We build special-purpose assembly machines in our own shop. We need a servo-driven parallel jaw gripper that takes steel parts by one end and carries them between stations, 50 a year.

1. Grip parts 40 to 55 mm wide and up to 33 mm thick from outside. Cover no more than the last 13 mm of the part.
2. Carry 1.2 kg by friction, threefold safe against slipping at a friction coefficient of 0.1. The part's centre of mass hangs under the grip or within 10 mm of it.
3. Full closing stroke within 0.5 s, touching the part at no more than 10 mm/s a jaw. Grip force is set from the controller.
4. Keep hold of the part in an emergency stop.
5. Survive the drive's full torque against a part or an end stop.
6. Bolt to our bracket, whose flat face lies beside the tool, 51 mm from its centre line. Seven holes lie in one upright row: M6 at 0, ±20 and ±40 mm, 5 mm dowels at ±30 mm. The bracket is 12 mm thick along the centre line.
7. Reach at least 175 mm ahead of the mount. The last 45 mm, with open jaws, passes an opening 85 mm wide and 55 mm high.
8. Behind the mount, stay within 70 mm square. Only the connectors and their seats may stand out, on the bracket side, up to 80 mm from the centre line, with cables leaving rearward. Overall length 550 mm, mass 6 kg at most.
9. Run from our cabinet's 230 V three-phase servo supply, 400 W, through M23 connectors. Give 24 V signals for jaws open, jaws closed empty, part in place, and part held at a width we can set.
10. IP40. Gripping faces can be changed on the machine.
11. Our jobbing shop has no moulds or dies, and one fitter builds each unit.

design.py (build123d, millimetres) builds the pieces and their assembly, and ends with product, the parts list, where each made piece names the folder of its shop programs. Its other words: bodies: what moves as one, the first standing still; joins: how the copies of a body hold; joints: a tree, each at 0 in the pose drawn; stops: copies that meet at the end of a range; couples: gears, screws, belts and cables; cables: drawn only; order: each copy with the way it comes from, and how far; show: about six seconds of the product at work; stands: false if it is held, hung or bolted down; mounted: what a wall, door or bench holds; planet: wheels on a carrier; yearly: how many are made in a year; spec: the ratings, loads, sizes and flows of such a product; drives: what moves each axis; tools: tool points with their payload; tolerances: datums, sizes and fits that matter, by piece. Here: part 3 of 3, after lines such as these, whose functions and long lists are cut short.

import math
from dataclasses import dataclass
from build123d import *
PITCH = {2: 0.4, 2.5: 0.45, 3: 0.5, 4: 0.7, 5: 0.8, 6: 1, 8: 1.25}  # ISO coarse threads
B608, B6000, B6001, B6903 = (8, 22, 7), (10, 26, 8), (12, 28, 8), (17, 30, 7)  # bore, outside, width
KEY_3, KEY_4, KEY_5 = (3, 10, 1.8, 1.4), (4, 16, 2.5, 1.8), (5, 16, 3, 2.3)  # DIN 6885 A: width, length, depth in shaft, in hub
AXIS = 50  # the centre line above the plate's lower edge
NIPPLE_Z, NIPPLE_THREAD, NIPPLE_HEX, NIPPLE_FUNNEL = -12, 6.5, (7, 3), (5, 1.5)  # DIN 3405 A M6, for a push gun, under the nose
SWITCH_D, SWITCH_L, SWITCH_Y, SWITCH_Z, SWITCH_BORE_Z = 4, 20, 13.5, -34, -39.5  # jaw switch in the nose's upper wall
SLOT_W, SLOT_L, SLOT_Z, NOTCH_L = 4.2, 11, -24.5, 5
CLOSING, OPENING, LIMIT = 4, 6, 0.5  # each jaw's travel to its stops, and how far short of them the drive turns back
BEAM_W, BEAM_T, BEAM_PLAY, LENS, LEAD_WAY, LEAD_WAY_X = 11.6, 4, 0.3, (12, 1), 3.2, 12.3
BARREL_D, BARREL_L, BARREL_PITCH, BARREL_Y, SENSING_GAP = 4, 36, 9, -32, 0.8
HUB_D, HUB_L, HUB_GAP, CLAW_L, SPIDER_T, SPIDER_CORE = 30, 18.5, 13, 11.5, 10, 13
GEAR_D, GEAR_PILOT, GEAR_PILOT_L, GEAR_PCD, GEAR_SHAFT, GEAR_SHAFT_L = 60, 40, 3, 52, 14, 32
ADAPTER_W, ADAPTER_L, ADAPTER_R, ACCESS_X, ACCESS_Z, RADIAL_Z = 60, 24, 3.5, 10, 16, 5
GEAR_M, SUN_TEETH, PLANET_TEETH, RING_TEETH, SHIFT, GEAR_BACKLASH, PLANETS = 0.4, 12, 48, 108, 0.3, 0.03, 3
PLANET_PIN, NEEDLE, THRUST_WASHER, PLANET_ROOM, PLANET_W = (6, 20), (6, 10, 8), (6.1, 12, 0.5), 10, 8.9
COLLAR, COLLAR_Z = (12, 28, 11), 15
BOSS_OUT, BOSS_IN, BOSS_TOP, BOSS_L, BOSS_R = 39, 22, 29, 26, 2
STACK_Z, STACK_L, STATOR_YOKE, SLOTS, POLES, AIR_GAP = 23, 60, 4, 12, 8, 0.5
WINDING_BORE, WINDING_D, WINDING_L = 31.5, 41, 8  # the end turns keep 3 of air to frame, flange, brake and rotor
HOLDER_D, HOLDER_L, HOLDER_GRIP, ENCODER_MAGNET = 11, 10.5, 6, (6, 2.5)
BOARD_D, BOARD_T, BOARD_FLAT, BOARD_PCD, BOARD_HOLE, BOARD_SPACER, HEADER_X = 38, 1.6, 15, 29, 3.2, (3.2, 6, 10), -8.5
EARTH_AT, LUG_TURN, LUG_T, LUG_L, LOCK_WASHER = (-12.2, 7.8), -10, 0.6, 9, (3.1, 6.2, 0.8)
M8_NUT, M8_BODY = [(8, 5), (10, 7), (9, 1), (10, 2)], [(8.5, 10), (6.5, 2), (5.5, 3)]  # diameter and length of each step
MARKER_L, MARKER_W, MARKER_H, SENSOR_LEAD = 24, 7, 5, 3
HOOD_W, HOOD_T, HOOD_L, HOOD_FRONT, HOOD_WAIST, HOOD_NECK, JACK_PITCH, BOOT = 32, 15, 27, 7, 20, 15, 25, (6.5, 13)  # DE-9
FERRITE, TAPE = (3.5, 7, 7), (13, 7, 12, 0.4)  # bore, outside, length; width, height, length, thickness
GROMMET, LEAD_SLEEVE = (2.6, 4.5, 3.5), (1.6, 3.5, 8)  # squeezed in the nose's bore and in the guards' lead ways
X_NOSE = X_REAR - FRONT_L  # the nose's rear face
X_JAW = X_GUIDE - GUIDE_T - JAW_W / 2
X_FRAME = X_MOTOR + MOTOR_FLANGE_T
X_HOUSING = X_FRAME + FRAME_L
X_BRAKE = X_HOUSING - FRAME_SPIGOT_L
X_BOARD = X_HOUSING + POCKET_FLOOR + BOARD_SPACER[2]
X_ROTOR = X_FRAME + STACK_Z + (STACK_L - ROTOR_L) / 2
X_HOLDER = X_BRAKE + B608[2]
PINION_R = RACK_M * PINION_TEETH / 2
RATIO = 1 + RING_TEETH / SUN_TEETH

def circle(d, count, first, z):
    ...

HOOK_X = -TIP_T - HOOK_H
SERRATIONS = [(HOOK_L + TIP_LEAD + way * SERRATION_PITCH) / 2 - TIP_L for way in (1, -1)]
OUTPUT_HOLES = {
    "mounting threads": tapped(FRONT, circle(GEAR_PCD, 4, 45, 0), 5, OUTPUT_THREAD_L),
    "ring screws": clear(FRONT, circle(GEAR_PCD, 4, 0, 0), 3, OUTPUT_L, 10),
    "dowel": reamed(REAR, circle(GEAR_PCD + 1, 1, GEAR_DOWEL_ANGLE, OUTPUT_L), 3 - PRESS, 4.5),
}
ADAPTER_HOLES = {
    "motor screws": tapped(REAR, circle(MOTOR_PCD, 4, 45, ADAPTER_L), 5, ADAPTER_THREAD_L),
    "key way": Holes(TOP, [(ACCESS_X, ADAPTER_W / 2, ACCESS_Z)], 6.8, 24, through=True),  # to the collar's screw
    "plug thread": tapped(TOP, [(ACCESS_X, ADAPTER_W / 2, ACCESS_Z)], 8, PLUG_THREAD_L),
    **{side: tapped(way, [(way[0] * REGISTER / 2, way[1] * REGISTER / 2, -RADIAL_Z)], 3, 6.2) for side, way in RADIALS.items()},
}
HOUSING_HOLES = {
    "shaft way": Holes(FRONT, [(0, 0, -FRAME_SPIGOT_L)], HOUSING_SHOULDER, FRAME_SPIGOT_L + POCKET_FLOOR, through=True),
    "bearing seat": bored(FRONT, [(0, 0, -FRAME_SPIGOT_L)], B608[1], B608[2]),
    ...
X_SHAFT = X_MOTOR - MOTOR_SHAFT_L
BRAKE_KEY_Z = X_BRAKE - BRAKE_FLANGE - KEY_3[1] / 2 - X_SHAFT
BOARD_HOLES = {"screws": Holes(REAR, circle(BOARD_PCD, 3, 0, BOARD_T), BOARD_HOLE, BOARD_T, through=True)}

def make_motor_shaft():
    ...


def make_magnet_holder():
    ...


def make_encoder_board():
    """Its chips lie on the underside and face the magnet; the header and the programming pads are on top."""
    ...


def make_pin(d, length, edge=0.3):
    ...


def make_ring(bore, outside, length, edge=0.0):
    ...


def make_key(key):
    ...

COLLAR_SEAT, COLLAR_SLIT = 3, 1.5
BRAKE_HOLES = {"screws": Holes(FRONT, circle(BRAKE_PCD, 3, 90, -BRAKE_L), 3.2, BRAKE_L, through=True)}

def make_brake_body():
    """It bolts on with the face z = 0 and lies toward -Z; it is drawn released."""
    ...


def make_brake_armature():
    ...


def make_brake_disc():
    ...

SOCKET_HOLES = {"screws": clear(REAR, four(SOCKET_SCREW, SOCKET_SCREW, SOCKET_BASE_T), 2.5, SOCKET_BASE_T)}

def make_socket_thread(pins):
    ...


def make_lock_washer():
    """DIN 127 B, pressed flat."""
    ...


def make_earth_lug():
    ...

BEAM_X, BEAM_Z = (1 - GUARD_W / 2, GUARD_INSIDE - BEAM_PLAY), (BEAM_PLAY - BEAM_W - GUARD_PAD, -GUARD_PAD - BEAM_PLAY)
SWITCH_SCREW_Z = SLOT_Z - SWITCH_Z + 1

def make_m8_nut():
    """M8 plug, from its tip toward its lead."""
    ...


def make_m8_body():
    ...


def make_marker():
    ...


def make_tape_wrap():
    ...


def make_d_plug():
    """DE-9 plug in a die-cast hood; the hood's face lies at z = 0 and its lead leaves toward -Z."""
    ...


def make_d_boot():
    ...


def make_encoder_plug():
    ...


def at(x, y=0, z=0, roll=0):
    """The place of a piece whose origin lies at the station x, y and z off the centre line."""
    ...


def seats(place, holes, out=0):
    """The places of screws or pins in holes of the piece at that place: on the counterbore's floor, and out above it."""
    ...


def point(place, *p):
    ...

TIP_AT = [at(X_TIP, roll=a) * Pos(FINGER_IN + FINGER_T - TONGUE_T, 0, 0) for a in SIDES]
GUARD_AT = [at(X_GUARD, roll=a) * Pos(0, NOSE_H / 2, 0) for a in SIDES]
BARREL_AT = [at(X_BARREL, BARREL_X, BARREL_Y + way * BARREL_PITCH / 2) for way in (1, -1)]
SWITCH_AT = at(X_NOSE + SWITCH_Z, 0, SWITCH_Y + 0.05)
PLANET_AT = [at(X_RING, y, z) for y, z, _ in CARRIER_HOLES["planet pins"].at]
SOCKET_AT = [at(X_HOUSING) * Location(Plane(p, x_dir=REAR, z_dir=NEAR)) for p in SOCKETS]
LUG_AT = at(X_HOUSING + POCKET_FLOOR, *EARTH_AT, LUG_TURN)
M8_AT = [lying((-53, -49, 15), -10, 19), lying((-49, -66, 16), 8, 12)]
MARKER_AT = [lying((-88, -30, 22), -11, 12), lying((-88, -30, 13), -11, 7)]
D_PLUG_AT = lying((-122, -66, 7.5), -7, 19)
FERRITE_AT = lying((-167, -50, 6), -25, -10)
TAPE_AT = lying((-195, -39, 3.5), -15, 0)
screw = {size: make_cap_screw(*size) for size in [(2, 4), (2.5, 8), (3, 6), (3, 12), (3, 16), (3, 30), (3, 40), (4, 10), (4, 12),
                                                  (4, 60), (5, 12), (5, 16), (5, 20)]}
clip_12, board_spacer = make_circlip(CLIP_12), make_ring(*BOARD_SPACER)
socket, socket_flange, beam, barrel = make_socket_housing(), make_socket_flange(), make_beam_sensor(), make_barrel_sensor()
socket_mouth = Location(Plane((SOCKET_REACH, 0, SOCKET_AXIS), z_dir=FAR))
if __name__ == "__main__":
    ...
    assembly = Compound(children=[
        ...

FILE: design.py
        at(X_SHAFT) * make_motor_shaft(),  # Motor shaft-1
        at(X_SHAFT + BRAKE_KEY_Z, 0, B6000[0] / 2 - KEY_3[2]) * make_key(KEY_3),  # Brake key-1
        at(X_BRAKE) * make_brake_body(),  # Brake body-1
        at(X_BRAKE) * make_brake_armature(),  # Brake armature-1
        at(X_BRAKE) * make_brake_disc(),  # Brake disc-1
        *[p * screw[3, 30] for p in seats(at(X_BRAKE), BRAKE_HOLES["screws"])],  # Brake screw
        at(X_HOLDER) * make_magnet_holder(),  # Magnet holder-1
        at(X_HOLDER + HOLDER_L - ENCODER_MAGNET[1]) * make_pin(*ENCODER_MAGNET, 0.2),  # Encoder magnet-1
        at(X_BOARD) * make_encoder_board(),  # Encoder board-1
        *[p * board_spacer for p in seats(at(X_HOUSING), HOUSING_HOLES["board screws"])],  # Board spacer
        *[p * screw[3, 16] for p in seats(at(X_BOARD), BOARD_HOLES["screws"])],  # Board screw
        LUG_AT * make_earth_lug(),  # Earth lug-1
        LUG_AT * Pos(0, 0, LUG_T) * make_lock_washer(),  # Earth washer-1
        LUG_AT * Pos(0, 0, LUG_T + LOCK_WASHER[2]) * screw[3, 6],  # Earth screw-1
        SOCKET_AT[0] * socket_flange,  # Power socket flange-1
        SOCKET_AT[0] * socket,  # Power socket-1
        SOCKET_AT[0] * socket_mouth * make_socket_thread(9),  # Power socket thread-1
        SOCKET_AT[1] * socket_flange,  # Feedback socket flange-1
        SOCKET_AT[1] * socket,  # Feedback socket-1
        SOCKET_AT[1] * socket_mouth * make_socket_thread(17),  # Feedback socket thread-1
        *[p * screw[2.5, 8] for place in SOCKET_AT for p in seats(place, SOCKET_HOLES["screws"])],  # Socket screw
        at(X_BOARD + BOARD_T, HEADER_X) * make_encoder_plug(),  # Encoder plug-1
        *[p * make_marker() for p in MARKER_AT],  # Lead marker
        *[p * make_m8_nut() for p in M8_AT],  # M8 plug nut
        *[p * make_m8_body() for p in M8_AT],  # M8 plug body
        D_PLUG_AT * make_d_plug(),  # D plug-1
        D_PLUG_AT * make_d_boot(),  # D plug boot-1
        FERRITE_AT * make_ring(*FERRITE, 0.5),  # Ferrite bead-1
        TAPE_AT * make_tape_wrap(),  # Tape wrap-1
        at(X_NOSE - NOTCH_L - GROMMET[2] - 1, 0, SWITCH_Y) * make_ring(*GROMMET, 0.2),  # Lead grommet-1
        *[p * Pos(LEAD_WAY_X, LEAD_WAY / 2, -LEAD_SLEEVE[2] - 1) * make_ring(*LEAD_SLEEVE, 0.2) for p in GUARD_AT],  # Lead sleeve
    ])


# ---- Lists for the product
def each(name, *numbers):
    """Copies by name: all up to one number, or from the first number to the second."""
    first, last = (1, *numbers)[-2:]
    return [f"{name}-{k}" for k in range(first, last + 1)]


def one(*names):
    return [f"{name}-1" for name in names]


def made(name, material, finish):
    return {name: {"folder": name.lower().replace(" ", "_"), "material": material, "finish": finish}}


def bought(names, sold_as, material=None, finish=None, grams=None, **more):
    words = {"bought": sold_as, "material": material, "finish": finish, "grams": grams, **more}
    return {name: {word: value for word, value in words.items() if value is not None} for name in names.split(", ")}


def thread(m, start, end, male=False):
    return [{"male": male, "d": m, "pitch": PITCH[m], "from": list(start), "to": list(end)}]


def threads(*lines):
    """The threads of lines of a hole table."""
    rounded = lambda p: [round(v, 3) for v in p]
    return [t for h in lines for p in h.at for t in thread(h.d, rounded(p), rounded(Vector(p) - Vector(h.face) * h.depth))]


def put(copies, way=None, travel=0):
    return {"put": copies, "from": way, "travel": travel} if way else {"put": copies}


def group(name, *steps):
    return {"group": name, "steps": list(steps)}


def lead(d, finish, points):
    """A cable on the frame that runs smoothly through its points."""
    legs = [Vector(b) - Vector(a) for a, b in zip(points, points[1:])]
    ways = [legs[0], *[u / u.dot(u) + v / v.dot(v) for u, v in zip(legs, legs[1:])], legs[-1]]
    through = [["frame", [round(v, 2) for v in p], [round(v, 3) for v in way.normalized()]] for p, way in zip(points, ways)]
    return {"d": d, "finish": finish, "through": through}


def along(place, *points):
    return [point(place, *p) for p in points]


def hank(loop, turns, shift):
    """A lead laid round a loop several times, each turn a little aside."""
    return [[v + k * step for v, step in zip(p, shift)] for k in range(turns) for p in loop]


# The ways of the wires in the rear housing, in its own coordinates
EARTH_WIRE = [(-15.6, -4.2, 9.1), (-19.4, -5.3, 10.3), (-21, -5.3, 10.6), (-25, -5.3, 10.8), (-31, -5.8, 10.8), (-BOSS_OUT, -10, 10.8)]
ENCODER_LEAD = [(HEADER_X, 0, 27.6), (HEADER_X, 0, 28.6), (-1, 0.5, 36), (6.5, 3.5, 28.5), (-0.5, 8.3, 21.5), (-10, 8.4, 21), (-31, 8.5, 21),
                (-BOSS_OUT, 10.5, 21)]
WINDING_END, BRAKE_COIL = X_FRAME + STACK_Z + STACK_L + WINDING_L - X_HOUSING - 1, -20

COIL_AT, COILS = (-29, -47), [(23, 7), (26, 4.6)]  # radius, height
PALE_HANK = [(-156, -49, 24), (-160, -53, 9), (-157, -60, 2), (-153, -52, 11), (-140, -44, 38), (-133, -41, 55), (-138, -46, 61), (-146, -49, 50)]
PALE_LEAD = [(-122, -0.5, 68), (-123.5, -9, 76.5), (-133, -27, 76), (-141, -38, 67), (-148, -46, 50), *hank(PALE_HANK, 4, (-0.3, -1.8, 0.2)),
             (-157, -56, 36), (-150, -60, 39), (-139, -53, 44), (-135, -42, 48), (-143, -38, 48), (-154, -44, 42), (-163, -54, 27), (-163, -64, 9)]
DARK_HANK = [(-157, -22, 8), (-176, -19, 5), (-190, -23, 3.5), (-199, -29, 3), (-199, -36, 3), (-193, -39, 3), (-184, -42, 3), (-165, -40, 3),
             (-148, -35, 7), (-142, -26, 12)]
DARK_TAIL = [(-158, -28, 8), (-172, -31, 6), (-179, -38, 6), (-175, -45, 5.5)]
BEAM_LEADS = [[(-153, 9, 70.5), (-144, -7, 71.5), (-134, -21, 69), (-131, -35, 65), (-133, -41.5, 53), (-136, -38, 34), (-140, -29, 17)],
              [(-152, -15.5, 29), (-143, -19, 21), (-145, -22, 12)]]

def motor_wire(d, source, x, y, z, colour):
    """From the winding or the brake's coil, down a wire way of the rear housing at x and y, and out to a socket at the level z."""
    first, radius = BRAKE_COIL if source == "brake" else WINDING_END, max(4, 3.2 * d)
    bend = [(x - radius + u, y, z - radius + v) for u, v, _ in circle(2 * radius, 8, 0, 0)[:3]]
    way = [(x + 3, y, first), (x, y, first + 10), (x, y, first + 11), (x, y, z - radius - 1), *bend, (x - radius - 1, y, z),
           (-BOSS_OUT, 1.3 * y, z)]
    return lead(d, f"{colour} rubber", along(at(X_HOUSING), *way))


def barrel_lead(barrel, marker, plug, coil):
    """Through its marker, and a turn and a half round to its plug."""
    turns = [(math.radians(120 - 40 * k), coil[0] - 0.3 * k) for k in range(12)]
    laid = [(COIL_AT[0] + r * math.cos(a), COIL_AT[1] + r * math.sin(a), coil[1] + 3 * math.sin(a)) for a, r in turns]
    tail = sum(length for _, length in M8_NUT + M8_BODY)
    through = along(marker, (0, 0, 0), (0, 0, 1), (0, 0, MARKER_L - 1), (0, 0, MARKER_L))
    return lead(SENSOR_LEAD, "black rubber", along(barrel, (0, 0, BARREL_L)) + through + laid + along(plug, (0, 0, tail + 1), (0, 0, tail)))


def switch_core(side):
    start = along(SWITCH_AT, *[(0.6 * side, 0, SWITCH_L + z) for z in (0, 7, 8)])
    return lead(1.2, "#e4e6cc rubber", start + [(x - 0.45 * side, y + 0.45 * side, z) for x, y, z in PALE_LEAD])


def beam_lead(guard_at, way, side):
    """Out of its guard, round the hank, and through the ferrite into the D plug."""
    start = along(guard_at, *[(LEAD_WAY_X, LEAD_WAY / 2, z) for z in (BEAM_Z[1], -1, 1)])
    laid = [(x, y + 0.8 * side, z + 0.8 * side) for x, y, z in hank(DARK_HANK, 2, (1.5, -2, 0.2)) + DARK_TAIL]
    bead = along(FERRITE_AT, *[(0.8 * side, 0, z) for z in (0, FERRITE[2] - 1, FERRITE[2])])
    boot = along(D_PLUG_AT, *[(0.8 * side, 0, -HOOD_L - BOOT[1] - z) for z in (1, 0)])
    return lead(1.6, "black rubber", start + way + laid + bead + [(-158, -52, 13), (-164, -57, 19)] + boot)


BACK, AHEAD, UP, DOWN, FAR_SIDE, NEAR_SIDE = [1, 0, 0], [-1, 0, 0], [0, 0, 1], [0, 0, -1], [0, 1, 0], [0, -1, 0]
CLEAR, OLIVE, BLACK, BLACKENED, BRIGHT = "aluminium", "#464736 anodised", "black anodised", "blackened steel", "zinc steel"
PHOSPHATED = "#62645f phosphated steel"
MOTOR = "frameless servo motor 48 x 60, bore 14, 230 V 400 W, 0.8 N m, with thermal switch"
BRAKE = "spring-applied brake 1 N m, 24 V 7 W, bore 10, 40 x 25"
POWER_SOCKET, SIGNAL_SOCKET = "angled M23 power socket, 9 poles, 630 V 20 A", "angled M23 signal socket, 17 poles"
GEARHEAD = "planetary gearhead size 60, 10:1, 15 N m, 24 peak, input bore 9"
GEARHEAD_PARTS = {  # copies, material, finish, grams
    "Output housing": (1, "steel C45", PHOSPHATED, 510), "Adapter": (1, "aluminium", CLEAR, 207), "Output seal": (1, "rubber", "black rubber", 7.4),
    "Ring gear": (1, "alloy steel 42CrMo4", PHOSPHATED, 253), "Thrust washer": (6, "bronze", "bronze", 0.37),
    "Carrier": (1, "alloy steel 42CrMo4", "steel", 165), "Clamp hub": (1, "alloy steel 42CrMo4", "steel", 20),
    "Planet": (3, "case-hardening steel 16MnCr5", "steel", 14), "Sun": (1, "case-hardening steel 16MnCr5", "steel", 4),
    **{name: (count, "steel", "steel", grams) for name, count, grams in [
        ("Carrier ring", 1, 20), ("Planet pin", 3, 4.4), ("Needle cup", 3, 1.16), ("Needle cage", 3, 0.95), ("Ring dowel", 1, 0.44),
        ("Output bearing inner", 2, 6), ("Output bearing outer", 2, 12), ("Input bearing inner", 1, 6.5), ("Input bearing outer", 1, 15.5)]},
    **{name: (count, "steel", BLACKENED, grams) for name, count, grams in [
        ("Clamp collar", 1, 38), ("Collar screw", 1, 2), ("Ring screw", 4, 2.1), ("Radial screw", 4, 0.8),
        ("Shaft circlip 17", 1, 0.83), ("Bore circlip 30", 1, 1.95), ("Input circlip", 1, 0.5), ("Bore circlip 28", 1, 1.8)]},
}
GEARHEAD_THREADS = {
    "Output housing": threads(OUTPUT_HOLES["mounting threads"]),
    "Adapter": threads(ADAPTER_HOLES["motor screws"], ADAPTER_HOLES["plug thread"]),
    "Clamp collar": thread(4, (ACCESS_X, -COLLAR_SLIT / 2, 0), (ACCESS_X, -COLLAR[1] / 2 + 4.5, 0)),
    "Collar screw": thread(4, (0, 0, 0), (0, 0, -10), male=True),
}
GEARHEAD_COPIES = [copy for name, (count, *_) in GEARHEAD_PARTS.items() for copy in each(name, count)]
MOTOR_RATED, MOTOR_PEAK, EFFICIENCY, GRIP_TORQUE, GRIP = 0.8, 2.4, 0.96, 4.8, 230  # N m; N a jaw, after the guides' friction
OFFSET_GRIP = 500  # N a jaw, for parts whose centre of mass lies up to 10 off the hooks
JAW_SPEED, CREEP_SPEED, CREEP = 50, 5, 1  # mm/s; mm
RATED, PEAK = (round(torque * RATIO * EFFICIENCY, 1) for torque in (MOTOR_RATED, MOTOR_PEAK))  # at the pinion
PEAK_GRIP = round(GRIP * PEAK / GRIP_TORQUE, -1)
OPEN, SHUT = LIMIT - OPENING, CLOSING - LIMIT
MM_PER_DEGREE = math.radians(PINION_R)
HOOKS = [point(place, HOOK_X, 0, sum(SERRATIONS) / 2) for place in TIP_AT]

product = {
    "name": "Inline servo gripper",
    "yearly": 50,
    "pieces": {
        **made("Mounting plate", "aluminium 6061-T6", CLEAR),
        **made("Tag block", "acrylic", "#d6d6bc plastic"),
        **made("Spacer", "aluminium 6061-T6", CLEAR),
        **made("Body flange", "aluminium 7075-T6", "#35362f anodised"),
        **made("Rear body", "aluminium 7075-T6", OLIVE),
        **made("Front body", "aluminium 7075-T6", OLIVE),
        **made("Nose", "aluminium 7075-T6", OLIVE),
        **made("Guide shim", "stainless steel 304", "stainless steel"),
        **made("Guide plate", "phosphor bronze", "bronze"),
        **made("Jaw cover", "alloy steel 42CrMo4", PHOSPHATED),
        **made("Rack jaw", "case-hardening steel 16MnCr5", BLACKENED),
        **made("Finger", "alloy steel 42CrMo4", BLACKENED),
        **made("Tip insert", "alloy steel 42CrMo4", BLACKENED),
        **made("Upper guard", "stainless steel 303", "stainless steel"),
        **made("Lower guard", "stainless steel 303", "stainless steel"),
        **made("Sensor clamp", "aluminium 6061-T6", BLACK),
        **made("Sensor flag", "spring steel", BLACKENED),
        **made("Pinion shaft", "case-hardening steel 16MnCr5", "steel"),
        **made("Bearing spacer", "steel C45", "steel"),
        **made("Motor flange", "aluminium 6061-T6", BLACK),
        **made("Motor frame", "aluminium 6061-T6", BLACK),
        **made("Rear housing", "aluminium 6061-T6", BLACK),
        **made("Encoder cover", "aluminium 6061-T6", BLACK),
        **made("Motor shaft", "alloy steel 42CrMo4", "steel"),
        **made("Magnet holder", "aluminium 7075-T6", "aluminium"),
        **made("Encoder board", "FR4", "green"),
        **{name: bought(name, GEARHEAD, *words, threads=GEARHEAD_THREADS.get(name))[name] for name, (_, *words) in GEARHEAD_PARTS.items()},
        **bought("Stator stack", MOTOR, "steel", "steel", 359),
        **bought("Stator windings", MOTOR, "copper", "copper", 191),
        **bought("Magnet sleeve", MOTOR, "steel", "nickel", 164),
        **bought("Brake body", BRAKE, "steel", "zinc steel", 135),
        **bought("Brake armature", BRAKE, "steel", "steel", 18),
        **bought("Brake disc", BRAKE, "steel", "brown", 12),
        **bought("Encoder magnet", "MAGNET 6x2.5"),  # magnetised across its diameter
        **bought("Encoder plug", "2 mm header 2 x 6 with keyed plug, for 125 C", "PA6", "white plastic", 1),
        **bought("Power socket flange", POWER_SOCKET, "zinc", "black paint", 12),
        **bought("Power socket", POWER_SOCKET, "zinc", "black paint", 63),
        **bought("Power socket thread", POWER_SOCKET, "brass", "nickel", 12),
        **bought("Feedback socket flange", SIGNAL_SOCKET, "zinc", "black paint", 12),
        **bought("Feedback socket", SIGNAL_SOCKET, "zinc", "black paint", 63),
        **bought("Feedback socket thread", SIGNAL_SOCKET, "brass", "nickel", 12),
        **bought("Phase liner", "silicone insulating sleeve 5 x 6 x 9, 4 kV", "silicone", "white rubber", 0.1),
        **bought("Bonding washer", "serrated lock washer M3, 3.2 x 5.5 x 0.45", "spring steel", BRIGHT, 0.05),
        **bought("Earth lug", "bare ring terminal 1 mm2, M3", "copper", "tin", 0.4),
        **bought("Earth washer", "spring lock washer M3, DIN 127 B, 3.1 x 6.2 x 0.8", "spring steel", BRIGHT, 0.12),
        **bought("Board spacer", "aluminium round spacer M3 x 10, plain, outside 6", "aluminium", "aluminium", 0.55),
        **bought("Gearhead hub", "jaw coupling hub size 14, 30 x 18.5, bore 14, keyed", "aluminium", "aluminium", 32,
                 threads=thread(4, (0, -HUB_D / 2, -HUB_L / 2), (0, -GEAR_SHAFT / 2, -HUB_L / 2))),
        **bought("Pinion hub", "jaw coupling hub size 14, 30 x 18.5, bore 12, keyed", "aluminium", "aluminium", 34,
                 threads=thread(4, (0, -HUB_D / 2, -HUB_L / 2), (0, -B6001[0] / 2, -HUB_L / 2))),
        **bought("Coupling spider", "jaw coupling spider size 14, 98 Shore A, 12.5 N m, 25 peak", "TPU", "red plastic", 4),
        **bought("Front bearing inner, Front bearing outer", "BEARING 6000"),
        **bought("Rear bearing inner, Rear bearing outer", "BEARING 608"),
        **bought("Pinion bearing inner, Pinion bearing outer", "BEARING 6001"),
        **bought("Pinion bush", "sintered bronze bush 5 x 8 x 5", "bronze", "bronze", 1),
        **bought("Grease nipple", "straight funnel-type grease nipple M6 x 1, DIN 3405 A", BRIGHT, BRIGHT, 2,
                 threads=thread(6, (0, 0, -NIPPLE_THREAD), (0, 0, 0), male=True)),
        **bought("Motor seal", "rotary shaft seal 10 x 22 x 7, type A, nbr", "rubber", "black rubber", 4.6),
        **bought("Cover seal", "ORING 37x1.5"),
        **bought("Bearing shim", "shim ring DIN 988 20 x 26 x 0.5", "steel", "steel", 0.85),
        **bought("Wave washer", "wave spring washer for bearing 6000, 25.6 x 21.4 x 0.3, 40 N", "spring steel", "steel", 0.37, flexible=True),
        **bought("Shaft circlip 12", "shaft circlip DIN 471 12 x 1, groove 11.5 x 1.1", "spring steel", BLACKENED, 0.5, flexible=True),
        **bought("Brake key", "parallel key 3 x 3 x 10, DIN 6885 form A", "steel", "steel", 0.66),
        **bought("Pinion key", "parallel key 4 x 4 x 16, DIN 6885 form A", "steel", "steel", 1.9),
        **bought("Output key", "parallel key 5 x 5 x 16, DIN 6885 form A", "steel", "steel", 2.9),
        **bought("Stack dowel", "ISO2338 4x30"),
        **bought("Body dowel", "ISO2338 4x12"),
        **bought("Locating sleeve", "centring sleeve 6 h6 x 4, for M4", "steel", "steel", 0.43),
        **bought("Jaw magnet", "neodymium bar magnet 12 x 2 x 1, magnetised through its thickness", "steel", "nickel", 0.18),
        **bought("Jaw switch", "two-wire magnetic position switch 4 x 20, 24 V 50 mA", "PA6", "#dcdcc4 plastic", 1,
                 threads=thread(2, (0, 1.5, SWITCH_SCREW_Z), (0, -SWITCH_D / 2, SWITCH_SCREW_Z))),
        **bought("Proximity sensor", "inductive proximity sensor 4 x 36, 24 V PNP, range 1.5 mm", "stainless steel", "stainless steel", 3),
        **bought("Beam emitter", "flat through-beam emitter, 24 V", "PC", "#85806a plastic", 4),
        **bought("Beam receiver", "flat through-beam receiver, 24 V PNP", "PC", "#85806a plastic", 4),
        **bought("Lead marker", "cable marker sleeve 24 mm", "PVC", "white plastic", 0.8),
        **bought("M8 plug nut", "moulded M8 plug, 3 poles", "brass", "nickel", 5),
        **bought("M8 plug body", "moulded M8 plug, 3 poles", "TPU", "black plastic", 1.5),
        **bought("D plug", "D-sub plug DE-9 with die-cast hood", "zinc", "nickel", 35),
        **bought("D plug boot", "D-sub plug DE-9 with die-cast hood", "rubber", "black rubber", 0.5),
        **bought("Ferrite bead", "ferrite bead 7 x 3.5 x 7", "ferrite", "black", 1),
        **bought("Tape wrap", "PVC insulating tape 12 mm", "PVC", "black plastic", 0.2),
        **bought("Lead grommet", "rubber cable sleeve 2.6 x 4.5 x 3.5", "rubber", "black rubber", 0.04),
        **bought("Lead sleeve", "rubber cable sleeve 1.6 x 3.5 x 8", "rubber", "black rubber", 0.07),
        **bought("Switch screw", "ISO4762 M2x4"),
        **bought("Socket screw, Guide screw", "ISO4762 M2.5x8"),
        **bought("Earth screw", "ISO4762 M3x6"),
        **bought("End screw", "ISO4762 M3x12"),
        **bought("Board screw", "ISO4762 M3x16"),
        **bought("Brake screw", "ISO4762 M3x30"),
        **bought("Guard screw, Housing screw", "ISO4762 M3x40"),
        **bought("Upper nose screw", "ISO4762 M4x10", finish=BRIGHT),
        **bought("Lower nose screw", "ISO4762 M4x12", finish=BRIGHT),
        **bought("Flange top screw", "ISO4762 M4x12"),
        **bought("Body screw", "ISO4762 M4x60"),
        **bought("Gearhead screw", "ISO4762 M5x12"),
        **bought("Flange side screw", "ISO4762 M5x16", finish=BRIGHT),
        **bought("Motor screw", "ISO4762 M5x16"),
        **bought("Spacer screw", "ISO4762 M5x20"),
        **bought("Tip screw", "ISO10642 M3x6"),
        **bought("Clamp screw", "ISO10642 M3x12", finish=BRIGHT),
        **bought("Flag screw", "ISO7380 M3x6"),
        **bought("Cover screw", "ISO7380 M3x10"),
        **bought("Finger screw", "ISO7380 M4x10"),
        **bought("Hub set screw", "ISO4026 M4x5"),
        **bought("Adapter plug", "ISO4026 M8x8"),
    },
    "bodies": {
        "frame": one("Mounting plate"),
        "rotor": one("Motor shaft", "Magnet sleeve", "Front bearing inner", "Rear bearing inner", "Brake key", "Brake disc", "Magnet holder",
                     "Encoder magnet", "Clamp hub", "Clamp collar", "Collar screw", "Input bearing inner", "Input circlip", "Sun"),
        "output": one("Carrier", "Carrier ring", "Shaft circlip 17", "Output key", "Gearhead hub", "Coupling spider", "Pinion hub", "Pinion key",
                      "Pinion shaft", "Bearing spacer", "Shaft circlip 12")
        + each("Planet pin", 3) + each("Thrust washer", 6) + each("Needle cage", 3)
        + each("Output bearing inner", 2) + each("Pinion bearing inner", 2) + each("Hub set screw", 2),
        **{f"planet {k}": [f"Planet-{k}", f"Needle cup-{k}"] for k in (1, 2, 3)},
        "far jaw": one("Rack jaw", "Finger", "Tip insert", "Tip screw", "Jaw magnet") + each("Finger screw", 2) + each("Locating sleeve", 2),
        "near jaw": ["Rack jaw-2", "Finger-2", "Tip insert-2", "Tip screw-2", "Sensor flag-1"]
        + each("Finger screw", 3, 4) + each("Locating sleeve", 3, 4) + each("Flag screw", 2),
    },
    # The earth runs metal to metal from the lug through rear housing, frame and flange, and into the stator, which is shrunk in the frame:
    # the seats and joint faces are masked bare and go together dry, and the eight tie screws bear on serrated washers.
    # All other screws but the earth's, the switch's and the jaw cover's take medium thread locker.
    "joins": [
        *[[f"{a}-1", f"{b}-1", "glue"] for a, b in [("Tag block", "Mounting plate"), ("Magnet sleeve", "Motor shaft"),
                                                    ("Encoder magnet", "Magnet holder"), ("Jaw magnet", "Rack jaw"),
                                                    ("Beam emitter", "Upper guard"), ("Beam receiver", "Lower guard")]],
        *[[f"{a}-1", f"{b}-1", "press"] for a, b in [("Stator stack", "Motor frame"), ("Front bearing inner", "Motor shaft"),
                                                     ("Rear bearing inner", "Motor shaft"), ("Magnet holder", "Motor shaft"),
                                                     ("Motor seal", "Motor flange"), ("Phase liner", "Rear housing"),
                                                     ("Pinion bush", "Jaw cover"), ("Lead grommet", "Nose")]],
        *[[a, b, "press"] for copies, b in [(each("Pinion bearing inner", 2), "Pinion shaft-1"), (each("Stack dowel", 2), "Mounting plate-1"),
                                            (each("Body dowel", 4), "Rear body-1"), (["Body dowel-5"], "Front body-1")]
          for a in copies],
        *[[a, "Sensor clamp-1", "clamp"] for a in each("Proximity sensor", 2)],
        ["Clamp collar-1", "Clamp hub-1", "clamp"],
        ["Clamp hub-1", "Motor shaft-1", "clamp"],
        ["Encoder plug-1", "Encoder board-1", "solder"],
    ],
    "joints": [
        {"name": "pinion", "type": "hinge", "on": "frame", "moves": "output", "at": [X_JAW, 0, AXIS], "axis": BACK,
         "range": [round(travel / MM_PER_DEGREE, 1) for travel in (OPEN, SHUT)]},
        {"name": "motor", "type": "hinge", "on": "frame", "moves": "rotor", "at": [X_ROTOR, 0, AXIS], "axis": BACK},
        *[{"name": f"planet {k}", "type": "hinge", "on": "output", "moves": f"planet {k}", "at": point(place, 0, 0, PLANET_ROOM / 2), "axis": BACK}
          for k, place in enumerate(PLANET_AT, 1)],
        {"name": "far jaw", "type": "slide", "on": "frame", "moves": "far jaw", "at": [X_JAW, 0, AXIS + PINION_R], "axis": NEAR_SIDE,
         "range": [-OPENING, CLOSING]},
        {"name": "near jaw", "type": "slide", "on": "frame", "moves": "near jaw", "at": [X_JAW, 0, AXIS - PINION_R], "axis": FAR_SIDE,
         "range": [-OPENING, CLOSING]},
    ],
    "stops": [{"joint": joint, "at": end, "between": [f"Rack jaw-{k}", "Jaw cover-1"]} for k, joint in enumerate(("far jaw", "near jaw"), 1)
              for end in (-OPENING, CLOSING)],
    "couples": [
        *[{"follows": joint, "drive": "pinion", "ratio": round(MM_PER_DEGREE, 5), "between": [f"Rack jaw-{k}", "Pinion shaft-1"]}
          for k, joint in enumerate(("far jaw", "near jaw"), 1)],
        *[{"follows": f"planet {k}", "drive": "pinion", "ratio": -RING_TEETH / PLANET_TEETH, "between": [f"Planet-{k}", "Ring gear-1"],
           "planet": True} for k in (1, 2, 3)],
        {"follows": "motor", "drive": "pinion", "ratio": RATIO, "between": ["Sun-1", "Planet-1"], "planet": True},
    ],
    # The drive grips at 4.8 N m, or at 10.4 for offset parts, and the brake then keeps the grip with the motor off.
    # It creeps over the last millimetre, where the rotor's
    # inertia adds 30 N to the grip; a crash at full speed adds 320 N. Jaws, fingers and stops are sized for the peak torque, 1100 N a tip.
    "drives": [{"joint": "pinion", "by": one("Stator stack", "Magnet sleeve"), "rated": RATED, "peak": PEAK,
                "speed": round(JAW_SPEED / MM_PER_DEGREE), "brake": True}],
    # The work is 40 to 55 wide and up to 33 thick. At full payload its centre of mass hangs under the hooks, or lies within 10 of them.
    "tools": [{"on": "Tip insert-1", "at": HOOKS[0], "payload_kg": 1.2}],
    # Rails, all fused in the machine's cabinet, whose stop button takes the torque off the drive and drops the brake:
    #   230 V three-phase, 1.8 A rated and 5.4 A peak: servo drive, power socket, wires U, V and W of 0.5 mm2 for 600 V, stator;
    #     earth wire to its own screw. Nothing else shares the power socket or its lined wire way.
    #   24 V 0.3 A: the drive's brake output, feedback socket, two wires in the signal wire way, brake coil
    #   5 V 0.2 A: the drive's feedback port, feedback socket, encoder lead, encoder board,
    #     which sends back U, V and W, and A, B and index as RS-422 pairs into 120 ohms
    #   thermal switch in the winding: two wires, feedback socket, the drive's temperature input
    #   24 V 0.1 A: the controller's inputs; two M8 plugs to the proximity sensors, the D plug to the light beam, the pale twin lead to the jaw switch
    "cables": [
        *[motor_wire(2, "phase", x, y, z, colour)
          for colour, x, y, z in [("brown", -21.7, -7.4, 14.8), ("black", -20.9, -9.3, 14.8), ("blue", -19.7, -7.6, 17)]],
        *[motor_wire(1, "brake", x, y, 18.8, colour) for colour, x, y in [("red", -21.3, 6.3), ("white", -20.1, 9.8)]],
        *[motor_wire(0.8, "thermal switch", x, y, 18.3, "yellow") for x, y in [(-20.9, 7.4), (-20.5, 8.6)]],
        lead(2, "green rubber", along(LUG_AT, (0, -LUG_L, 1.4), (0, -LUG_L - 0.3, 1.4)) + along(at(X_HOUSING), *EARTH_WIRE)),
        lead(2.2, "grey rubber", along(at(X_HOUSING), *ENCODER_LEAD)),
        *map(barrel_lead, BARREL_AT, MARKER_AT, M8_AT, COILS),
        *[switch_core(side) for side in (-1, 1)],
        *map(beam_lead, GUARD_AT, BEAM_LEADS, (1, -1)),
    ],
    "order": [
        # Grease keeps the shim and the wave washer in their seat until the front bearing comes.
        group("front end", put(one("Motor flange")), put(one("Motor seal"), BACK, 25), put(one("Bearing shim"), BACK, 15),
              put(one("Wave washer"), BACK, 15)),
        group("rear end", put(one("Rear housing")), put(one("Phase liner"), AHEAD, 15),
              put(one("Rear bearing inner", "Rear bearing outer"), AHEAD, 15),
              put(one("Brake body", "Brake armature", "Brake disc"), AHEAD, 15), put(each("Brake screw", 3), AHEAD, 35)),
        # All that is pressed on the shaft goes on while its other end stands on the anvil. A sleeve through the rear housing's shaft way
        # pushes the rear bearing by its inner ring, so no press force crosses a bearing's balls.
        group("rotor", put(one("Motor shaft")), put(one("Magnet sleeve"), BACK, 120),
              put(one("Front bearing inner", "Front bearing outer"), AHEAD, 40), put(one("Brake key"), UP, 10),
              put(["@rear end"], BACK, 45), put(one("Magnet holder"), BACK, 40), put(one("Encoder magnet"), BACK, 30)),
        group("encoder", put(one("Encoder board")), put(one("Encoder plug"), BACK, 10)),
        group("cover", put(one("Encoder cover")), put(one("Cover seal"), AHEAD, 8)),
        group("stator", put(one("Motor frame")), put(one("Stator stack", "Stator windings"), BACK, 120),
              put(["@front end"], AHEAD, 45), put(each("Bonding washer", 4), AHEAD, 8), put(each("End screw", 4), AHEAD, 20)),
        # The frame is screwed to the gearhead while a long key still passes down its reliefs. The rotor then slides in with the rear end,
        # its front bearing leading through the stator into the flange, and its shaft into the open clamp hub.
        # The collar is tightened once the rear bearing holds the rotor, and its key way is then plugged.
        # The encoder's zero is programmed on its pads before the cover goes on, with a current in the winding that holds the rotor.
        group("gear motor", put(GEARHEAD_COPIES), put(["@stator"], BACK, 25), put(each("Motor screw", 4), BACK, 150),
              put(["@rotor"], BACK, 160), put(each("Bonding washer", 5, 8), BACK, 8), put(each("Housing screw", 4), BACK, 45),
              put(one("Adapter plug"), UP, 16),
              put(one("Earth lug"), BACK, 35), put(one("Earth washer"), BACK, 35), put(one("Earth screw"), BACK, 40),
              put(each("Board spacer", 3), BACK, 35), put(["@encoder"], BACK, 25), put(each("Board screw", 3), BACK, 40),
              put(one("Power socket flange", "Feedback socket flange"), NEAR_SIDE, 10), put(each("Socket screw", 8), NEAR_SIDE, 15),
              put(one("Power socket", "Power socket thread"), NEAR_SIDE, 20), put(one("Feedback socket", "Feedback socket thread"), NEAR_SIDE, 20),
              put(["@cover"], BACK, 15), put(each("End screw", 5, 8), BACK, 20)),
        group("pinion", put(one("Pinion shaft")), put(["Pinion bearing inner-1", "Pinion bearing outer-1"], BACK, 90),
              put(one("Bearing spacer"), BACK, 80),
              put(["Pinion bearing inner-2", "Pinion bearing outer-2"], BACK, 55), put(one("Shaft circlip 12"), BACK, 45)),
        group("nose", put(one("Nose")), put(one("Jaw switch"), BACK, 40), put(one("Lead grommet"), BACK, 15), put(one("Switch screw"), UP, 12),
              put(one("Grease nipple"), DOWN, 10), put(one("Guide shim"), AHEAD, 50), put(one("Guide plate"), AHEAD, 50),
              put(each("Guide screw", 2), AHEAD, 55)),
        group("far jaw", put(one("Rack jaw")), put(one("Jaw magnet"), UP, 5), put(each("Locating sleeve", 2), FAR_SIDE, 8),
              put(one("Finger"), FAR_SIDE, 8), put(each("Finger screw", 2), NEAR_SIDE, 45),
              put(one("Tip insert"), NEAR_SIDE, 10), put(one("Tip screw"), FAR_SIDE, 10)),
        group("near jaw", put(["Rack jaw-2"]), put(each("Locating sleeve", 3, 4), NEAR_SIDE, 8), put(["Finger-2"], NEAR_SIDE, 8),
              put(each("Finger screw", 3, 4), FAR_SIDE, 45),
              put(["Tip insert-2"], FAR_SIDE, 10), put(["Tip screw-2"], NEAR_SIDE, 10), put(one("Sensor flag"), BACK, 8),
              put(each("Flag screw", 2), BACK, 10)),
        group("jaw cover", put(one("Jaw cover")), put(one("Pinion bush"), BACK, 10)),
        group("upper guard", put(one("Upper guard")), put(one("Beam emitter"), DOWN, 12), put(["Lead sleeve-1"], DOWN, 12)),
        group("lower guard", put(one("Lower guard")), put(one("Beam receiver"), UP, 12), put(["Lead sleeve-2"], UP, 12)),
        group("rear body", put(one("Rear body")), put(each("Body dowel", 2), BACK, 10), put(each("Body dowel", 3, 4), AHEAD, 10)),
        group("head", put(one("Front body")), put(["@pinion"], AHEAD, 90), put(one("Pinion key"), UP, 10), put(one("Pinion hub"), BACK, 22),
              put(["Hub set screw-2"], DOWN, 10),
              put(["Body dowel-5"], AHEAD, 10), put(["@nose"], AHEAD, 45), put(each("Upper nose screw", 2) + each("Lower nose screw", 2), AHEAD, 15),
              put(["@rear body"], BACK, 50), put(one("Body flange"), BACK, 12), put(each("Body screw", 4), BACK, 65)),
        put(one("Mounting plate")), put(one("Tag block"), AHEAD, 10), put(["@gear motor"], BACK, 36), put(each("Gearhead screw", 4), AHEAD, 20),
        put(one("Output key"), UP, 10), put(one("Gearhead hub"), AHEAD, 22), put(["Hub set screw-1"], DOWN, 10),
        put(each("Stack dowel", 2), AHEAD, 12), put(one("Spacer"), AHEAD, 40), put(each("Spacer screw", 4), AHEAD, 30),
        put(one("Coupling spider"), AHEAD, 15),
        put(["@head"], AHEAD, 22), put(each("Flange side screw", 4), AHEAD, 25), put(each("Flange top screw", 2), AHEAD, 22),
        put(["@far jaw"], AHEAD, 60), put(["@near jaw"], AHEAD, 60), put(["@jaw cover"], AHEAD, 35), put(each("Cover screw", 2), AHEAD, 30),
        put(["@upper guard"], UP, 15), put(["@lower guard"], DOWN, 15), put(each("Guard screw", 2), DOWN, 50),
        put(one("Sensor clamp"), NEAR_SIDE, 10), put(each("Proximity sensor", 2), BACK, 35), put(one("Clamp screw"), NEAR_SIDE, 15),
        put(each("Lead marker", 2), NEAR_SIDE, 15), *[put([f"M8 plug nut-{k}", f"M8 plug body-{k}"], UP, 15) for k in (1, 2)],
        put(one("Ferrite bead", "Tape wrap"), NEAR_SIDE, 10), put(one("D plug", "D plug boot"), UP, 20),
    ],
    "show": [{"move": {"pinion": round(travel / MM_PER_DEGREE, 1)}, "seconds": seconds} for travel, seconds in
             [*[(OPEN, 0.9), (SHUT - CREEP, 0.7), (SHUT, CREEP / CREEP_SPEED), (SHUT, 0.8)] * 2, (0, 0.8)]],
    "tolerances": {"Magnet holder": {"features": [{"at": [0, 0, HOLDER_GRIP / 2], "size": "H7"}]}},
    "stands": False,
    "mounted": one("Mounting plate"),
    "spec": {
        "grams": 5000,
        "volts": 230,
        "watts": 400,
        "ip": 40,
        "work": [{"drive": "pinion", "by": "motor", "out": "far jaw", "travel": SHUT - OPEN, "newtons": OFFSET_GRIP, "rated": 1000 * RATED}],
        "loads": [{"on": f"Tip insert-{k}", "newtons": PEAK_GRIP, "way": way, "at": HOOKS[k - 1]}
                  for k, way in enumerate((FAR_SIDE, NEAR_SIDE), 1)] + [{"joint": "pinion", "newton_metres": PEAK}],
    },
}
